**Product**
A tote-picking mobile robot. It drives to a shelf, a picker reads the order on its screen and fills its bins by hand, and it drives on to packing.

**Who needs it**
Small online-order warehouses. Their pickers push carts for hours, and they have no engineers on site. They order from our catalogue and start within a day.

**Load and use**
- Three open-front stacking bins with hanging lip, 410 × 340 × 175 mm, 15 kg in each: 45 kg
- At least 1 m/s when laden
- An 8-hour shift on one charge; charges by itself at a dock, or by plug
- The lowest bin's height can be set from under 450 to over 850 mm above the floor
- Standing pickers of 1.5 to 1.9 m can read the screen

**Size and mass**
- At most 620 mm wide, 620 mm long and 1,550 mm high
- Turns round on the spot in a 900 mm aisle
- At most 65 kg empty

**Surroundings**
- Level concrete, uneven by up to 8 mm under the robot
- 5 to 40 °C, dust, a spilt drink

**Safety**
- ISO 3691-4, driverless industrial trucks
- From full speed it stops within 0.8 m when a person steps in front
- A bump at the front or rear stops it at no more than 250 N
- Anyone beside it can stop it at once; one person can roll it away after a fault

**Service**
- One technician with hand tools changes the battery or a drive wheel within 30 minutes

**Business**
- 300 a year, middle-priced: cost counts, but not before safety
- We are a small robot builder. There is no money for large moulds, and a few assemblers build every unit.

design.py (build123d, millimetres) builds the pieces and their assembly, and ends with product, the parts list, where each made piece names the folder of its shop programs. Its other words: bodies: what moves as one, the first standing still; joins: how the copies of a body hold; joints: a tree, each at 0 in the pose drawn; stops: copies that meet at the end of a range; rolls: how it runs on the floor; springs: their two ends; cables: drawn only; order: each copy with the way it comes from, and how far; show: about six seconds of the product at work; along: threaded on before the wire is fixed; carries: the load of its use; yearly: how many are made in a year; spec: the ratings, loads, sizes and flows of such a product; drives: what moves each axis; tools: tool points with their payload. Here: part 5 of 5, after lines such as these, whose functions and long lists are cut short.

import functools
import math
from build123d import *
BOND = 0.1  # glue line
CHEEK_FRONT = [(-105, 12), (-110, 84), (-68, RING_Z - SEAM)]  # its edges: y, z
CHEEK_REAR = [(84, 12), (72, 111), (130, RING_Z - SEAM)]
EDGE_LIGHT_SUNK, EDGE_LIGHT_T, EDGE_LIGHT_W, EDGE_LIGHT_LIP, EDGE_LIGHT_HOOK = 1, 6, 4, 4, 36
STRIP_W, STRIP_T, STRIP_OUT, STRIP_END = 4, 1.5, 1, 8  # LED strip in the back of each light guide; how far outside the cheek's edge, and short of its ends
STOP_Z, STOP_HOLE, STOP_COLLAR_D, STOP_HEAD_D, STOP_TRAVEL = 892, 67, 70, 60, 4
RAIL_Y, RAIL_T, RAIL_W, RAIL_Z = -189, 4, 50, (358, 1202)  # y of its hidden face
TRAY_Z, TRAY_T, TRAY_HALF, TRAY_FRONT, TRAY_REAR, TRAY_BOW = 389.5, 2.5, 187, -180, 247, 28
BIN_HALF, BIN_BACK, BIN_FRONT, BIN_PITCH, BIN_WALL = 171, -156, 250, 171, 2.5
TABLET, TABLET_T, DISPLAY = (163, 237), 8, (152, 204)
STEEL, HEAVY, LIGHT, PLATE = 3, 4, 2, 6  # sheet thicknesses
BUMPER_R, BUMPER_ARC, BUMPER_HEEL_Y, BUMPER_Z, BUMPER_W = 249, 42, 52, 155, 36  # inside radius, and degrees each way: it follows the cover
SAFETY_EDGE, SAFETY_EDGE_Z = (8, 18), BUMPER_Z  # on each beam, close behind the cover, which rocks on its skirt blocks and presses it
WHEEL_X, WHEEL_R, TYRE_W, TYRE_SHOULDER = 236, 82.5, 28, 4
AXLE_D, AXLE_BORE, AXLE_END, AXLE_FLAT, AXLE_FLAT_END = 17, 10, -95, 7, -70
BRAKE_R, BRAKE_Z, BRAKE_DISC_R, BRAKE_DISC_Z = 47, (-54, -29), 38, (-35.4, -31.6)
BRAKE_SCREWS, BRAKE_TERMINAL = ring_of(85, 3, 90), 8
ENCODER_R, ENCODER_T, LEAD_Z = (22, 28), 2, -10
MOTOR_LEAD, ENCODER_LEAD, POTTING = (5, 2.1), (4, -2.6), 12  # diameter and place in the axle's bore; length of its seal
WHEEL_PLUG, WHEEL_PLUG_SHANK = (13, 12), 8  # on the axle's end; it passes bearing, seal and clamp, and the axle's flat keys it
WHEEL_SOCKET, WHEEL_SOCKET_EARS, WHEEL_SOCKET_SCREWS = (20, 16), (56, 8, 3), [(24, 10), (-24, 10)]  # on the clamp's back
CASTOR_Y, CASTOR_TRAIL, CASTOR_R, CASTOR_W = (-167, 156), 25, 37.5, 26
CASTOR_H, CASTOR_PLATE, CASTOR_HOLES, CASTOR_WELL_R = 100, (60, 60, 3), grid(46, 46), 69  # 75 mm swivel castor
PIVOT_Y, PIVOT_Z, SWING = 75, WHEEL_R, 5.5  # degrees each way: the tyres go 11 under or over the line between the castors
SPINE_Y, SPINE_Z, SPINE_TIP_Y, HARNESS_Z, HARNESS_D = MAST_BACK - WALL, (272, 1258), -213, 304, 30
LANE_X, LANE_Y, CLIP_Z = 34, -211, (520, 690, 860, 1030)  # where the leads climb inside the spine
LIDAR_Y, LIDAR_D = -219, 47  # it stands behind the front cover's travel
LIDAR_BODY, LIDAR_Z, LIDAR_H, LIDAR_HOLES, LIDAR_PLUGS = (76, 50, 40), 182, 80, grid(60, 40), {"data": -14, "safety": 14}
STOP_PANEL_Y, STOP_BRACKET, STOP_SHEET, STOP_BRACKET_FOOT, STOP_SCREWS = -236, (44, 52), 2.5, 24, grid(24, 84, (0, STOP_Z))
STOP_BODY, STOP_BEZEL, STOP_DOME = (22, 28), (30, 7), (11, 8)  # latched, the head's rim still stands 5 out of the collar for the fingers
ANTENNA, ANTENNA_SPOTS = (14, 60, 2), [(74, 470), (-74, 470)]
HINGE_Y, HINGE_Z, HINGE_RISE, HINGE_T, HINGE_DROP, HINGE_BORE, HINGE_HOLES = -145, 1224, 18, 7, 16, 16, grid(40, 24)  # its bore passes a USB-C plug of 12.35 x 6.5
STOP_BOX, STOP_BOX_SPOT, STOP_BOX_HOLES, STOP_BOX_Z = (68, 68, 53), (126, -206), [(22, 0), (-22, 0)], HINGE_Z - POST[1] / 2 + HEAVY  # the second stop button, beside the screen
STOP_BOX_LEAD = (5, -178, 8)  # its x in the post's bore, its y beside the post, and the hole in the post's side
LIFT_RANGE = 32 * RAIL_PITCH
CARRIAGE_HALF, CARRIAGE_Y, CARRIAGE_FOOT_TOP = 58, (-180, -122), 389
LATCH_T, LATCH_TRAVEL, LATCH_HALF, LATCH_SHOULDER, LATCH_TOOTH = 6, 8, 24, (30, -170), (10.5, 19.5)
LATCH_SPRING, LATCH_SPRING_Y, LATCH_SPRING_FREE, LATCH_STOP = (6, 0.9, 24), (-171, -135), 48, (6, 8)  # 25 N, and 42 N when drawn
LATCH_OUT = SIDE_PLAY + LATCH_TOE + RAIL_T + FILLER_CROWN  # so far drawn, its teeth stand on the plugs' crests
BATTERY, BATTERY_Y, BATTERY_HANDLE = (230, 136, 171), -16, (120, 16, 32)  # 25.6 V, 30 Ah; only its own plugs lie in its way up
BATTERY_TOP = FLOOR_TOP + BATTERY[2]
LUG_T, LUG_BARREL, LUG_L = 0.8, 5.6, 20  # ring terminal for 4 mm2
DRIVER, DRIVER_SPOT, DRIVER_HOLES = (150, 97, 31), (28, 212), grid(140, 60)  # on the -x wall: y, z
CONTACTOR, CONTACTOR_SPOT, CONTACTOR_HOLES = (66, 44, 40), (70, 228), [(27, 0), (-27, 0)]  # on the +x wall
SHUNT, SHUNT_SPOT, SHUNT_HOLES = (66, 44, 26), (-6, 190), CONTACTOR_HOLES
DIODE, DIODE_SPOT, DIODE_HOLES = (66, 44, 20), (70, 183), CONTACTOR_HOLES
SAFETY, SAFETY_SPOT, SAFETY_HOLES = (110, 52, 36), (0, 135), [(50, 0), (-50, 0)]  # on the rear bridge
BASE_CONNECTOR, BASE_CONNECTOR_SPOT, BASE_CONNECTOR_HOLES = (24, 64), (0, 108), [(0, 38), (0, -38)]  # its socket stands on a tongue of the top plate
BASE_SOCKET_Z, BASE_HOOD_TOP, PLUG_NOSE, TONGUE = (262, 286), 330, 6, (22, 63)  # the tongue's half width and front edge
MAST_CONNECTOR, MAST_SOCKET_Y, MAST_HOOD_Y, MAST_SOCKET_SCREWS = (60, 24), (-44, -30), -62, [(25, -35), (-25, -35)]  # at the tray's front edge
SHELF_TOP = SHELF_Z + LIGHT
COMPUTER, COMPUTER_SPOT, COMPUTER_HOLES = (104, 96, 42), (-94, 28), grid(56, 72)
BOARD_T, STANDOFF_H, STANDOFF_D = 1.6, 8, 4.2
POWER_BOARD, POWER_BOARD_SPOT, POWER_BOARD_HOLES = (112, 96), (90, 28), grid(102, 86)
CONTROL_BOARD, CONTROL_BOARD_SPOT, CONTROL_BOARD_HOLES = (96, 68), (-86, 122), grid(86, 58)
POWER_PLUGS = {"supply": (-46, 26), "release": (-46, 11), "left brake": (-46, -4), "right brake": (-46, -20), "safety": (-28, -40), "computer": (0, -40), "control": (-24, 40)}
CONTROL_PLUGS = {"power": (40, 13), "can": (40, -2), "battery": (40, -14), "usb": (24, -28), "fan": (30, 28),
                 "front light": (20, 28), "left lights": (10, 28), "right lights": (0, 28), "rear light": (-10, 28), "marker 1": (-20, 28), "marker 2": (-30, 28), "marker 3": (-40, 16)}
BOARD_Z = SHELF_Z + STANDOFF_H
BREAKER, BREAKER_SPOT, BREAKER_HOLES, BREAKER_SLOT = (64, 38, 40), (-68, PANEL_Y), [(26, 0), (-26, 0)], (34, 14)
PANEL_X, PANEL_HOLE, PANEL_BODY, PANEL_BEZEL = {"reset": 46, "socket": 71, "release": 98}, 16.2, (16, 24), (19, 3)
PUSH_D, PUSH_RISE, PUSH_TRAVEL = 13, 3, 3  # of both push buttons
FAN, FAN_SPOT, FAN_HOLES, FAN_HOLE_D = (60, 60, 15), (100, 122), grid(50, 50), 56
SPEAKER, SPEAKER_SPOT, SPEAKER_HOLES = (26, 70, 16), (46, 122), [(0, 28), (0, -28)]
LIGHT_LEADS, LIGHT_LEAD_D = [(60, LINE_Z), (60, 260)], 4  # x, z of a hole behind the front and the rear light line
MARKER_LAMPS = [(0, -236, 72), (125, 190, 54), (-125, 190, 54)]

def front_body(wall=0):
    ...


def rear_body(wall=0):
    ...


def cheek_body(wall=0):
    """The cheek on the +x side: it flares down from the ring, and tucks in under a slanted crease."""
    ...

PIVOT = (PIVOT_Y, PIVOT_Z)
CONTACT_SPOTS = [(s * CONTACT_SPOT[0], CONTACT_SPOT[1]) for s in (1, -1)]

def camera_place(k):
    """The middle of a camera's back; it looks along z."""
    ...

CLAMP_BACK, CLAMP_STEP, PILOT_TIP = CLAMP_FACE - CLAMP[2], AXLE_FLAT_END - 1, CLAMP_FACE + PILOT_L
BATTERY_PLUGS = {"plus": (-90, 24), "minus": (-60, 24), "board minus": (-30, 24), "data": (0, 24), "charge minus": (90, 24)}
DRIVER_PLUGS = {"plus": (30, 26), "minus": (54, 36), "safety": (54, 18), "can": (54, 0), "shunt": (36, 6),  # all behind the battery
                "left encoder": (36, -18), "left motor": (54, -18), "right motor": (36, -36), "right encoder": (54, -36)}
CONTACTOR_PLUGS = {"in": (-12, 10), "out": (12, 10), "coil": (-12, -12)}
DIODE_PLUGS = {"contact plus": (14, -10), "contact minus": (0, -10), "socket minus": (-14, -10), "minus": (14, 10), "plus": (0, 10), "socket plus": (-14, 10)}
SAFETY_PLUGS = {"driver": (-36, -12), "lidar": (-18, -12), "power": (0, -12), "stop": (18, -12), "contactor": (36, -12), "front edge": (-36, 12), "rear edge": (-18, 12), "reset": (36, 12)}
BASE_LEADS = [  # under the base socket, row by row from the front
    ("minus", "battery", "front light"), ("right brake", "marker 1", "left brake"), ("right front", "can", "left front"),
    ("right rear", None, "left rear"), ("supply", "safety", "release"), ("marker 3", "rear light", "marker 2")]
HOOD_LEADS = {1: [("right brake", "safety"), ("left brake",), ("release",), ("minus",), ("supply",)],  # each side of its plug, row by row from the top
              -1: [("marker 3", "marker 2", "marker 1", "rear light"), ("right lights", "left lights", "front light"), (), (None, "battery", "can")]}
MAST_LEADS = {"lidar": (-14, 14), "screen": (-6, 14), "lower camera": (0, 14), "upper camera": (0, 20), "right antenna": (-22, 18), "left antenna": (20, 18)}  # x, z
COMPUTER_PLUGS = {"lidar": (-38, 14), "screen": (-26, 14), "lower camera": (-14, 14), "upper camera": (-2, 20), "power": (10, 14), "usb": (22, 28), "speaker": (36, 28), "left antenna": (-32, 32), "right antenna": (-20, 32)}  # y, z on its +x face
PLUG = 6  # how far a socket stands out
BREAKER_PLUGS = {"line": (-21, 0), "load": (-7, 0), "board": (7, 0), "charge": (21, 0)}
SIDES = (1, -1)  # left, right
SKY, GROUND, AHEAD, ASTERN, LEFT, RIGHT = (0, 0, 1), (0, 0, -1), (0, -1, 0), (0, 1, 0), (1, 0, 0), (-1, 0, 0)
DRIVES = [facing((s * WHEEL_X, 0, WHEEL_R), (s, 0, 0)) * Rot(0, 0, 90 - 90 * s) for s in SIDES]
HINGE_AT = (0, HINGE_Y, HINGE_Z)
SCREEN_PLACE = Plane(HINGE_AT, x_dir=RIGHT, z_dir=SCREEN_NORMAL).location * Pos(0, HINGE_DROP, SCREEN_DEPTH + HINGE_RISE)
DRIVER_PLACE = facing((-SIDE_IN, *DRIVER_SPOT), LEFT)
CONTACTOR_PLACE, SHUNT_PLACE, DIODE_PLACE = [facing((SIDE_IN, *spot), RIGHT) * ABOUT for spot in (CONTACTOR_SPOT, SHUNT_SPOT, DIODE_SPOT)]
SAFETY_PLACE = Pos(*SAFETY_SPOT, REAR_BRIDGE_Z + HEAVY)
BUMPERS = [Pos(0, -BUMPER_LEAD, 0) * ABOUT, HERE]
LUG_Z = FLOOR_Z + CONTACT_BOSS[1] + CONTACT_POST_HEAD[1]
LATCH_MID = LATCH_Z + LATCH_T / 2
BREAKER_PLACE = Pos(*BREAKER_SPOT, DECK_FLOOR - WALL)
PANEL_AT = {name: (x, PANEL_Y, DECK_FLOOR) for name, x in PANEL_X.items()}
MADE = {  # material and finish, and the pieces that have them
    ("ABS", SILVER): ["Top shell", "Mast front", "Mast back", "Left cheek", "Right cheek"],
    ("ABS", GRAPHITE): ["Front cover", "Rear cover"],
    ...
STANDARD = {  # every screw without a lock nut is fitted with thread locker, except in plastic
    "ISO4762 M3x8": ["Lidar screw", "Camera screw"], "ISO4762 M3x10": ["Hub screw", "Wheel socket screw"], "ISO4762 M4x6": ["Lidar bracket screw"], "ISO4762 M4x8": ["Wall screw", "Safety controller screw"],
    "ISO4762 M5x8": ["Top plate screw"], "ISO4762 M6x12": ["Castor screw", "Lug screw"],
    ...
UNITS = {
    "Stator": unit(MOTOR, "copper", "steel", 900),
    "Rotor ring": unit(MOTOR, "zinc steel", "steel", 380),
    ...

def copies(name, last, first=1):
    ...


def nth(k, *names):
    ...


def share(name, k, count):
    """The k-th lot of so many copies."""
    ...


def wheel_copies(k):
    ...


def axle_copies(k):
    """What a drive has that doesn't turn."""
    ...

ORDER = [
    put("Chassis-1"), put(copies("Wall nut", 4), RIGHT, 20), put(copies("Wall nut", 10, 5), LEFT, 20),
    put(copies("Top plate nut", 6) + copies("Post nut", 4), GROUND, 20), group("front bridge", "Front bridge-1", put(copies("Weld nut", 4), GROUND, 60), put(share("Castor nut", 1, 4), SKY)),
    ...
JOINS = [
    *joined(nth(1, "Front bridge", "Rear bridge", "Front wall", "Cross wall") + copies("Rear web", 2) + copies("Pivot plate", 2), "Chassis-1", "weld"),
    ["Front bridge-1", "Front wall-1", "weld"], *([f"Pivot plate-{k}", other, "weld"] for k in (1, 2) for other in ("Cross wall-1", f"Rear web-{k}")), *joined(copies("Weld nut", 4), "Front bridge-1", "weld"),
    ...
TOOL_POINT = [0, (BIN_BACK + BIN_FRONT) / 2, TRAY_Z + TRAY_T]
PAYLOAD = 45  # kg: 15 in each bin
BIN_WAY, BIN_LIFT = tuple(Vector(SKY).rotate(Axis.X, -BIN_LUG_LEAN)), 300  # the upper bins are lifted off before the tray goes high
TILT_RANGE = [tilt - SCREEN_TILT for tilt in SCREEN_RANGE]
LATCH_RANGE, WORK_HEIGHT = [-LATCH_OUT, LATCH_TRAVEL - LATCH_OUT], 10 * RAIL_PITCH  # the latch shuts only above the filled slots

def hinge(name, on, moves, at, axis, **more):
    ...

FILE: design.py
def slider(name, on, moves, at, axis, travel, start=0, **more):
    return {**hinge(name, on, moves, at, axis, range=[start, start + travel], **more), "type": "slide"}


# ---- Cables
RED, BLUE, GREY, DARK, ORANGE = "red rubber", "blue rubber", "grey rubber", "black rubber", "orange rubber"
BEND = 3.2  # radius, in diameters of the cable
BOARD_TOP = BOARD_Z + BOARD_T
CAMERA_LANE_Y = (-208, -214)  # inside the spine
STOP_ENTRY, ANTENNA_LANE = (8, HARNESS_Z + 4), (53, -212)  # x, z in the spine's grommet; x, y beside the spine


def lead(d, finish, start, moves, end, start_on="frame", end_on="frame"):
    """A cable through the corners "start", then by moves along the axes, then through the corners "end".

    A move is an axis and where it ends on it; without a number it ends level with the first corner of "end".
    """
    corners, end = [Vector(p) for p in start], [Vector(p) for p in end]
    for move in moves.split():
        spot, k = list(corners[-1]), "xyz".index(move[0])
        spot[k] = float(move[1:]) if move[1:] else list(end[0])[k]
        corners.append(Vector(spot))
    corners += end
    corners = [p for p, before in zip(corners, [None, *corners]) if before is None or (p - before).length > 0.01]
    ways = [(b - a).normalized() for a, b in zip(corners, corners[1:])]
    through = [(start_on, corners[0], ways[0])]
    for k, (corner, before, after) in enumerate(zip(corners[1:], ways, ways[1:]), 1):
        turn, body = math.radians(before.get_angle(after)), start_on if k < len(start) else "frame"
        if turn > 0.01:
            run, inward = BEND * d * math.tan(turn / 2), (after - before).normalized()
            through += [(body, corner - before * run, before), (body, corner + inward * run * math.tan(turn / 4), (before + after).normalized()), (body, corner + after * run, after)]
    through.append((end_on, corners[-1], ways[-1]))
    through = [spot for spot, behind in zip(through, [*through[1:], None]) if behind is None or (spot[1] - behind[1]).length > 0.5]
    return {"d": d, "finish": finish, "through": [[body, [round(v, 2) for v in p], [round(v, 3) for v in way]] for body, p, way in through]}


def on(place, *points):
    return [(place * Pos(p)).position for p in points]


def battery(plug):
    return [(BATTERY_PLUGS[plug][0], BATTERY_Y + BATTERY_PLUGS[plug][1], BATTERY_TOP + PLUG)]


def breaker(plug):
    return on(BREAKER_PLACE, (*BREAKER_PLUGS[plug], -BREAKER[2] - PLUG))


def panel(unit, pole=0):
    return on(Pos(PANEL_AT[unit]), (3 * pole, 0, -PANEL_BODY[1]))


def socket_of(place, size, spot):
    """A socket of a unit with a base plate."""
    return on(place, (*spot, size[2] + PLUG))


def contactor(plug):
    return socket_of(CONTACTOR_PLACE, CONTACTOR, CONTACTOR_PLUGS[plug])


def driver(plug):
    return socket_of(DRIVER_PLACE, DRIVER, DRIVER_PLUGS[plug])


def diode(plug):
    return socket_of(DIODE_PLACE, DIODE, DIODE_PLUGS[plug])


def safety(plug):
    return socket_of(SAFETY_PLACE, SAFETY, SAFETY_PLUGS[plug])


def among(rows, name):
    """Row and place in the row, counted from its middle."""
    return next((k, row.index(name) - (len(row) - 1) / 2) for k, row in enumerate(rows) if name in row)


def base(name):
    row, place = among(BASE_LEADS, name)
    return on(Pos(*BASE_CONNECTOR_SPOT, BASE_SOCKET_Z[0]), (8 * place, 10 * row - 25, 0))


def hood(side, name):
    row, place = among(HOOD_LEADS[side], name)
    return on(Pos(*BASE_CONNECTOR_SPOT, BASE_HOOD_TOP), (side * BASE_CONNECTOR[0] / 2, 12 * place, -3 - 4.5 * row))


def mast(name, y):
    return [(MAST_LEADS[name][0], y, SHELF_TOP + MAST_LEADS[name][1])]


def mast_socket(name):
    return mast(name, MAST_SOCKET_Y[1])


def mast_plug(name):
    return mast(name, MAST_HOOD_Y)


def lidar(plug):
    return [(LIDAR_PLUGS[plug], LIDAR_Y + LIDAR_BODY[1] / 2 + PLUG, LIDAR_Z + 23)]


def computer(plug):
    return on(Pos(*COMPUTER_SPOT, SHELF_TOP), (COMPUTER[0] / 2 + PLUG, *COMPUTER_PLUGS[plug]))


def power(plug, pin=0):
    return on(Pos(*POWER_BOARD_SPOT, BOARD_TOP), (POWER_PLUGS[plug][0], POWER_PLUGS[plug][1] + pin, 0))


def control(plug):
    return on(Pos(*CONTROL_BOARD_SPOT, BOARD_TOP), (*CONTROL_PLUGS[plug], 0))


def in_hub(k, size, finish, terminal):
    """From a terminal in the hub, through the axle's bore to the back of the wheel's plug."""
    d, lane = size
    corners = on(DRIVES[k], (terminal, 0, LEAD_Z), (lane, 0, LEAD_Z), (lane, 0, AXLE_END + WHEEL_PLUG_SHANK))
    return lead(d, finish, corners[:2], "", corners[2:], "swing frame", "swing frame")


def from_wheel(k, y, z):
    """From the top of a wheel's socket up to a corner, behind which a level run follows the swing."""
    x, top = SIDES[k] * (WHEEL_X + CLAMP_BACK - WHEEL_SOCKET[1] / 2), WHEEL_R + WHEEL_SOCKET_SCREWS[0][1] + WHEEL_SOCKET_EARS[1] / 2
    return [(x, y, top), (x, y, z)]


def from_edge(k):
    """Out of the end of a safety edge, along its beam."""
    radius = BUMPER_R + HEAVY + BOND + SAFETY_EDGE[0] / 2
    return on(BUMPERS[k] * Rot(0, 0, BUMPER_ARC), *((-run, radius, SAFETY_EDGE_Z) for run in (0, 12)))


def from_contact(k):
    x, y = CONTACT_SPOTS[k]
    return [(x, y + LUG_L, LUG_Z + LUG_BARREL / 2)]


def from_brake(k):
    return on(DRIVES[k], *((0, BRAKE_R + BRAKE_TERMINAL - 3, z) for z in (BRAKE_Z[0] + 1, AXLE_END + 4)))


def to_camera(k):
    socket, way = camera_place(k).from_local_coords(Vector(0, 0, -3)), -camera_place(k).z_dir
    return [socket + way * (CAMERA_LANE_Y[k] - socket.Y) / way.Y, socket]


def to_stop():
    x, z = STOP_ENTRY
    return [(x, SPINE_Y + 12, z), (x, LANE_Y, z), (LANE_X, LANE_Y, z), (LANE_X, LANE_Y, STOP_Z), (STOP_BODY[0] / 2, LANE_Y, STOP_Z)]


def to_upper_stop():
    """From the lower stop button up the spine, and out by the side of the screen's post."""
    x, y, _ = STOP_BOX_LEAD
    return [(LANE_X, LANE_Y - 6, STOP_Z), (LANE_X, LANE_Y - 6, HINGE_Z - 80), (x, LANE_Y, HINGE_Z - 40), (x, LANE_Y, HINGE_Z), (x, y, HINGE_Z), (STOP_BOX_SPOT[0] - STOP_BOX[0] / 2, y, HINGE_Z)]


def to_screen():
    return [(-LANE_X, LANE_Y, HINGE_Z - 80), (0, LANE_Y - 2, HINGE_Z - 40), (0, LANE_Y - 2, HINGE_Z), HINGE_AT, *on(SCREEN_PLACE, (0, -HINGE_DROP, -TABLET_T - PLUG))]


def to_antenna(k):
    (x, z), (beside, y) = ANTENNA_SPOTS[k], ANTENNA_LANE
    return [(SIDES[k] * beside, y, z - 20), (x, y, z - 20), (x, SPINE_Y - ANTENNA[2], z - 20)]


def to_light(k):
    """Through the hole in a cover to the back of its light line."""
    (x, z), way = LIGHT_LEADS[k], 2 * k - 1
    face = (front_body, rear_body)[k](-BOND).find_intersection_points(Axis((x, way * 200, z), (0, way, 0)))
    y = way * max(way * point.Y for point, _ in face)
    return [(x, y, z)]


def cheek_light(side, edge, z):
    """A spot on the LED strip at an edge of a cheek."""
    (y0, z0), (y1, z1) = edge[1:]
    y = y0 + (y1 - y0) * (z - z0) / (z1 - z0) + math.copysign(STRIP_OUT, y0)
    return [(side * max(point.X for point, _ in cheek_body(EDGE_LIGHT_SUNK + EDGE_LIGHT_T).find_intersection_points(Axis((0, y, z), LEFT))), y, z)]


def to_rear_strip(side):
    """Between the rear cover's end and the cheek."""
    (x, y, z), = cheek_light(side, CHEEK_REAR, 190)
    return [(side * 249, 60, z), (side * 249, 80, z), (x - side * 10, y, z), (x, y, z)]


def to_marker(k):
    x, y, z = MARKER_LAMPS[k]
    return [(x, y - math.copysign(5, y), z)]


# Supply rails and what hangs on them:
#   25.6 V, 50 A: battery -> main breaker -> contactor -> motor driver (6 mm2), 2 x 15 A, 30 A peak; the chopper takes the braking energy,
#       and the resistor across the contactor charges the driver's capacitors before it closes
#   25.6 V, 3 A: the breaker's 6 A pole -> 5 A fuse on the power board (1 mm2): two brakes 0.5 A each, 12 V converter 0.6 A,
#       the computer 0.85 A with cameras and touch screen, and the safety controller 0.5 A with lidar, contactor coil and the driver's logic
#   12 V, 1.1 A of 3, from the power board: control board with lights and fan
#   3.3 V, 0.5 A, from the control board: controller, CAN transceiver, inertial sensor
#   charging, 28.8 V, 20 A: two contacts under the floor (4 mm2), or 5 A from the socket in the deck (1 mm2) -> ideal diode -> the breaker's 25 A pole -> battery;
#       the minus of contacts and socket meet on the diode module, and go on to the battery (4 mm2).
#       The diode keeps contacts and socket dead, and the main switch parts them from the battery
# Each motor (three ETFE cores of 1.5 mm2, 2.0 across, in a sleeve) and each encoder (eight cores of 0.08 mm2 with Hall sensors and thermistor)
#   runs through its axle to the wheel's plug, and from the socket on the axle clamp to the motor driver.
# The safety controller reads the two contacts of each stop button, wired in series, the lidar's two OSSD outputs, both safety edges, a pulse from the control board,
#   the brake release switch and the contactor's mirror contact. Any of them starts a stop of category 1: the driver brakes at 1.5 m/s2,
#   and at standstill, after 0.9 s at the latest, or at once if the wheels don't slow, the torque is taken off and relay contacts open
#   the contactor and the brakes' supply. A clamp of 25 V on the power board lets the brakes close in 60 ms.
#   After the stop button, an edge, a release of the brakes or a fault, all stays off until the reset button is pressed and let go.
# The brake release switch opens both brakes only while it is held, so that the robot can be pushed. The safety controller feeds it
#   only while all contacts of both stop buttons are closed; with a flat battery a charger in the socket feeds them all.
# The control board opens the brakes in service, talks to driver and battery by CAN and to the computer by USB, and switches lights and fan.
# The leads are tied in bundles and end in plugs; each is drawn by itself, up to its socket
CABLES = [
    # drives
    lead(5, RED, battery("plus"), "z256 x-132 y x", breaker("line")),
    lead(5, RED, breaker("load"), "z y", contactor("in")),
    lead(5, DARK, battery("minus"), "z y", driver("minus")),
    lead(5, RED, contactor("out"), "", driver("plus")),
    lead(4, DARK, driver("shunt"), "x132 z264 y z", socket_of(SHUNT_PLACE, SHUNT, (0, 0))),
    *(in_hub(k, *kind) for k in (0, 1) for kind in ((MOTOR_LEAD, ORANGE, 30), (ENCODER_LEAD, GREY, -17))),
    lead(5, ORANGE, from_wheel(1, 5, 140), "y x-96 z", driver("right motor"), "swing frame"),
    lead(4, GREY, from_wheel(1, -5, 149), "y z", driver("right encoder"), "swing frame"),
    lead(5, ORANGE, from_wheel(0, 5, 144), "y z", driver("left motor"), "swing frame"),
    lead(4, GREY, from_wheel(0, -5, 153), "y z", driver("left encoder"), "swing frame"),
    # charging
    lead(4, RED, from_contact(0), "y-92 z x141 y", diode("contact plus")),
    lead(4, DARK, from_contact(1), "y-92 x-141 z136 y x124 z", diode("contact minus")),
    lead(2.5, RED, panel("socket", 1), "z252 y104 z x128 y", diode("socket plus")),
    lead(2.5, DARK, panel("socket", -1), "z252 y104 z x136 y", diode("socket minus")),
    lead(4, RED, diode("plus"), "x z256 y", breaker("charge")),
    lead(4, DARK, diode("minus"), "x132 y z244 x", battery("charge minus")),
    # safety controller
    lead(3, GREY, safety("contactor"), "z y", contactor("coil")),
    lead(3, GREY, safety("driver"), "z y", driver("safety")),
    lead(4, GREY, safety("lidar"), "z232 y56 z x140 y-172 x", lidar("safety")),
    lead(3, GREY, safety("stop"), "z220 y68 x140 y-168 x y-148 z", to_stop()),
    lead(3, GREY, [(STOP_BODY[0] / 2, LANE_Y - 6, STOP_Z)], "", to_upper_stop()),
    lead(2.5, GREY, panel("reset"), "z252 x16 y x", safety("reset")),
    lead(3, GREY, from_edge(0), "z128 y-52 z260 y x", safety("front edge")),
    lead(3, GREY, from_edge(1), "z128 x-160 z216 x y", safety("rear edge")),
    # between the base socket and the base
    lead(2.5, RED, breaker("board"), "z252 y x", base("supply")),
    lead(2.5, DARK, battery("board minus"), "z244 x y", base("minus")),
    lead(3, GREY, battery("data"), "z244 y", base("battery")),
    lead(4, GREY, safety("power"), "", base("safety")),
    lead(3, GREY, panel("release"), "z248 x y", base("release")),
    lead(3, GREY, driver("can"), "x y", base("can")),
    lead(3, GREY, from_brake(0), "y x", base("left brake"), "swing frame"),
    lead(3, GREY, from_brake(1), "y x", base("right brake"), "swing frame"),
    lead(2, DARK, base("front light"), "z244 x136 y-88 z x", to_light(0)),
    lead(2, DARK, base("rear light"), "z244 y152 z x", to_light(1)),
    lead(2, DARK, base("left front"), "z252 x128 z y", cheek_light(1, CHEEK_FRONT, 212)),
    lead(2, DARK, base("left rear"), "z204 x192 y z x", to_rear_strip(1)),
    lead(2, DARK, base("right front"), "z252 x-140 y z", cheek_light(-1, CHEEK_FRONT, 212)),
    lead(2, DARK, base("right rear"), "z204 x-192 y z x", to_rear_strip(-1)),
    lead(2, DARK, base("marker 1"), "z216 y68 x128 y-220 z176 x z", to_marker(0)),
    lead(2, DARK, base("marker 2"), "z252 x64 z164 x z", to_marker(1)),
    lead(2, DARK, base("marker 3"), "z200 x z", to_marker(2)),
    # on the electronics tray
    lead(2.5, RED, hood(1, "supply"), "x y", power("supply", 2)),
    lead(2.5, DARK, hood(1, "minus"), "x y", power("supply", -2)),
    lead(4, GREY, hood(1, "safety"), "x y", power("safety")),
    lead(3, GREY, hood(1, "release"), "x y", power("release")),
    lead(3, GREY, hood(1, "left brake"), "x y", power("left brake")),
    lead(3, GREY, hood(1, "right brake"), "x y", power("right brake")),
    lead(3, GREY, hood(-1, "can"), "x", control("can")),
    lead(3, GREY, hood(-1, "battery"), "x", control("battery")),
    lead(2, DARK, hood(-1, "front light"), "x y", control("front light")),
    lead(2, DARK, hood(-1, "left lights"), "x y", control("left lights")),
    lead(2, DARK, hood(-1, "right lights"), "x y", control("right lights")),
    lead(2, DARK, hood(-1, "rear light"), "x y", control("rear light")),
    lead(2, DARK, hood(-1, "marker 1"), "x y", control("marker 1")),
    lead(2, DARK, hood(-1, "marker 2"), "x y", control("marker 2")),
    lead(2, DARK, hood(-1, "marker 3"), "x y", control("marker 3")),
    lead(3, RED, power("computer"), "z332 y x-24 z", computer("power")),
    lead(3, GREY, power("control"), "z326 y160 x y", control("power")),
    lead(3, BLUE, computer("usb"), "x-24 y x", control("usb")),
    lead(2, DARK, computer("speaker"), "x-28 z x24 y", [(SPEAKER_SPOT[0] - SPEAKER[0] / 2, SPEAKER_SPOT[1], SHELF_TOP + 8)]),
    lead(2, DARK, control("fan"), "z306 x62 y128 z y", [(FAN_SPOT[0] - FAN[0] / 2, FAN_SPOT[1] + 20, SHELF_TOP + 8)]),
    lead(3.5, BLUE, computer("lidar"), "x", mast_socket("lidar")),
    lead(3.5, BLUE, computer("screen"), "x", mast_socket("screen")),
    lead(3, BLUE, computer("upper camera"), "x", mast_socket("upper camera")),
    lead(3, BLUE, computer("lower camera"), "x", mast_socket("lower camera")),
    lead(2, DARK, computer("left antenna"), "x z", mast_socket("left antenna")),
    lead(2, DARK, computer("right antenna"), "x z", mast_socket("right antenna")),
    # from the mast plug
    lead(3.5, BLUE, mast_plug("lidar"), "y-120 z", lidar("data")),
    lead(3.5, BLUE, mast_plug("screen"), "y x", to_screen(), end_on="screen"),
    *(lead(3, BLUE, mast_plug(f"{name} camera"), "y", to_camera(k)) for k, name in enumerate(("upper", "lower"))),
    *(lead(2, DARK, mast_plug(f"{name} antenna"), "y-76 x y", to_antenna(k)) for k, name in enumerate(("left", "right")))]

product = {
    "name": "Tote-picking mobile robot",
    "yearly": 300,
    "pieces": {
        **{name: {"folder": name.lower().replace(" ", "_"), "material": material, "finish": finish} for (material, finish), names in MADE.items() for name in names},
        **{name: {"bought": size} for size, names in STANDARD.items() for name in names},
        **UNITS},
    "bodies": {
        "frame": ["Chassis-1"],
        "swing frame": [*nth(1, "Swing tube", "Left swing arm", "Right swing arm", "Castor carrier"), *copies("Arm bush", 2), *axle_copies(1), *axle_copies(2),
                        "Castor plate-2", *share("Castor nut", 2, 4), *share("Castor screw", 2, 4)],
        "left wheel": wheel_copies(1),
        "right wheel": wheel_copies(2),
        "front fork": ["Castor fork-1"],
        "front castor wheel": ["Castor wheel-1"],
        "rear fork": ["Castor fork-2"],
        "rear castor wheel": ["Castor wheel-2"],
        "tray": [*nth(1, "Carriage", "Latch keeper", "Latch spring", "Straight cross bar", "Bowed cross bar", "Tray", "Low bin"), *copies("Slide", 4), *copies("Slide screw", 8),
                 *copies("Keeper screw", 4), *copies("Tray arm", 2), *copies("Shear sleeve", 4), *copies("Tray arm screw", 4), *copies("Tray screw", 6)],
        "latch": ["Latch-1"],
        "middle bin": ["Middle bin-1"],
        "top bin": ["Top bin-1"],
        "screen": ["Hinge head-1", "Screen housing-1", "Touch screen-1", *copies("Housing screw", 4)],
        "reset button": ["Reset button-1"],
        "release button": ["Brake release button-1"],
        "stop button": ["Stop button-1"],
        "upper stop button": ["Upper stop button-1"]},
    "joins": JOINS,
    "joints": [
        hinge("swing frame", "frame", "swing frame", (0, *PIVOT), LEFT, range=[-SWING, SWING]),  # it rocks only where the floor is uneven
        hinge("left wheel", "swing frame", "left wheel", (WHEEL_X, 0, WHEEL_R), LEFT),
        hinge("right wheel", "swing frame", "right wheel", (-WHEEL_X, 0, WHEEL_R), LEFT),
        hinge("front swivel", "frame", "front fork", (0, CASTOR_Y[0], CASTOR_H), SKY),
        hinge("front castor wheel", "front fork", "front castor wheel", (0, CASTOR_Y[0] + CASTOR_TRAIL, CASTOR_R), LEFT),
        hinge("rear swivel", "swing frame", "rear fork", (0, CASTOR_Y[1], CASTOR_H), SKY),
        hinge("rear castor wheel", "rear fork", "rear castor wheel", (0, CASTOR_Y[1] + CASTOR_TRAIL, CASTOR_R), LEFT),
        slider("tray height", "frame", "tray", (0, RAIL_Y, TRAY_Z), SKY, LIFT_RANGE, after={"latch": LATCH_RANGE[1]}, holds_by=["Latch-1", "Rail-1"]),  # it locks at each slot only
        slider("latch", "tray", "latch", (0, CARRIAGE_Y[1], LATCH_MID), ASTERN, LATCH_TRAVEL, -LATCH_OUT, after={"tray height": WORK_HEIGHT}),
        slider("middle bin", "tray", "middle bin", (0, 0, TRAY_Z + BIN_PITCH), BIN_WAY, BIN_LIFT, loose=True),
        slider("top bin", "middle bin", "top bin", (0, 0, TRAY_Z + 2 * BIN_PITCH), BIN_WAY, BIN_LIFT, loose=True),
        hinge("screen tilt", "frame", "screen", HINGE_AT, LEFT, range=TILT_RANGE, holds_by=["Hinge base-1", "Hinge head-1"]),
        *(slider(f"{name} button", "frame", f"{name} button", PANEL_AT[name], GROUND, PUSH_TRAVEL) for name in ("reset", "release")),
        slider("upper stop button", "frame", "upper stop button", (*STOP_BOX_SPOT, STOP_BOX_Z + STOP_BOX[2]), GROUND, STOP_TRAVEL),
        slider("stop button", "frame", "stop button", (0, STOP_PANEL_Y, STOP_Z), ASTERN, STOP_TRAVEL)],  # each latches when struck, and is turned to let go
    "stops": [
        *({"joint": "swing frame", "at": at, "between": ["Castor carrier-1", f"Buffer-{k}"]} for k, at in ((1, -SWING), (3, SWING))),
        *({"joint": "tray height", "at": at, "between": ["Carriage-1", f"End stop screw-{k}"]} for k, at in ((1, 0), (2, LIFT_RANGE))),
        *({"joint": "latch", "at": at, "between": ["Latch-1", "Latch keeper-1"]} for at in LATCH_RANGE),
        *({"joint": "screen tilt", "at": at, "between": ["Hinge head-1", "Hinge base-1"]} for at in TILT_RANGE),
        {"joint": "reset button", "at": PUSH_TRAVEL, "between": nth(1, "Reset button", "Reset switch")},
        {"joint": "release button", "at": PUSH_TRAVEL, "between": nth(1, "Brake release button", "Brake release switch")},
        {"joint": "upper stop button", "at": STOP_TRAVEL, "between": ["Upper stop button-1", "Upper stop box-1"]},
        {"joint": "stop button", "at": STOP_TRAVEL, "between": ["Stop button-1", "Stop switch-1"]}],
    "springs": [{"copy": "Latch spring-1", "from": ["latch", [0, LATCH_SPRING_Y[0] + LATCH_OUT, LATCH_MID]], "to": ["tray", [0, LATCH_SPRING_Y[1], LATCH_MID]]}],
    "drives": [{"joint": f"{side} wheel", "by": nth(k, "Stator", "Rotor ring"), "rated": 7, "peak": 15, "speed": 840, "brake": True} for k, side in ((1, "left"), (2, "right"))],
    "rolls": {"along": list(AHEAD), "wheels": [["left wheel", "Tyre-1"], ["right wheel", "Tyre-2"], ["front castor wheel", "Castor wheel-1"], ["rear castor wheel", "Castor wheel-2"]]},
    "tools": [{"on": "Tray-1", "at": TOOL_POINT, "payload_kg": PAYLOAD}],
    "carries": [{"on": ["Tray-1"], "newtons": 10 * PAYLOAD}],
    "cables": CABLES,
    "order": ORDER,
    "show": [
        {"light": True, "seconds": 0.3},
        {"move": {"roll": 700}, "seconds": 1.8},
        {"move": {"screen tilt": TILT_RANGE[1]}, "seconds": 0.6},
        {"move": {"latch": LATCH_RANGE[1]}, "seconds": 0.2},
        {"move": {"tray height": WORK_HEIGHT}, "seconds": 1},
        {"move": {"latch": LATCH_RANGE[0]}, "seconds": 0.3},
        {"move": {"front swivel": 180, "rear swivel": 180, "roll": 620}, "seconds": 0.6},
        {"move": {"roll": 350}, "seconds": 1.5}],
    "spec": {"size": [550, 554, 1370], "grams": 55000, "volts": 25.6, "watts": 80, "run_hours": 8}}
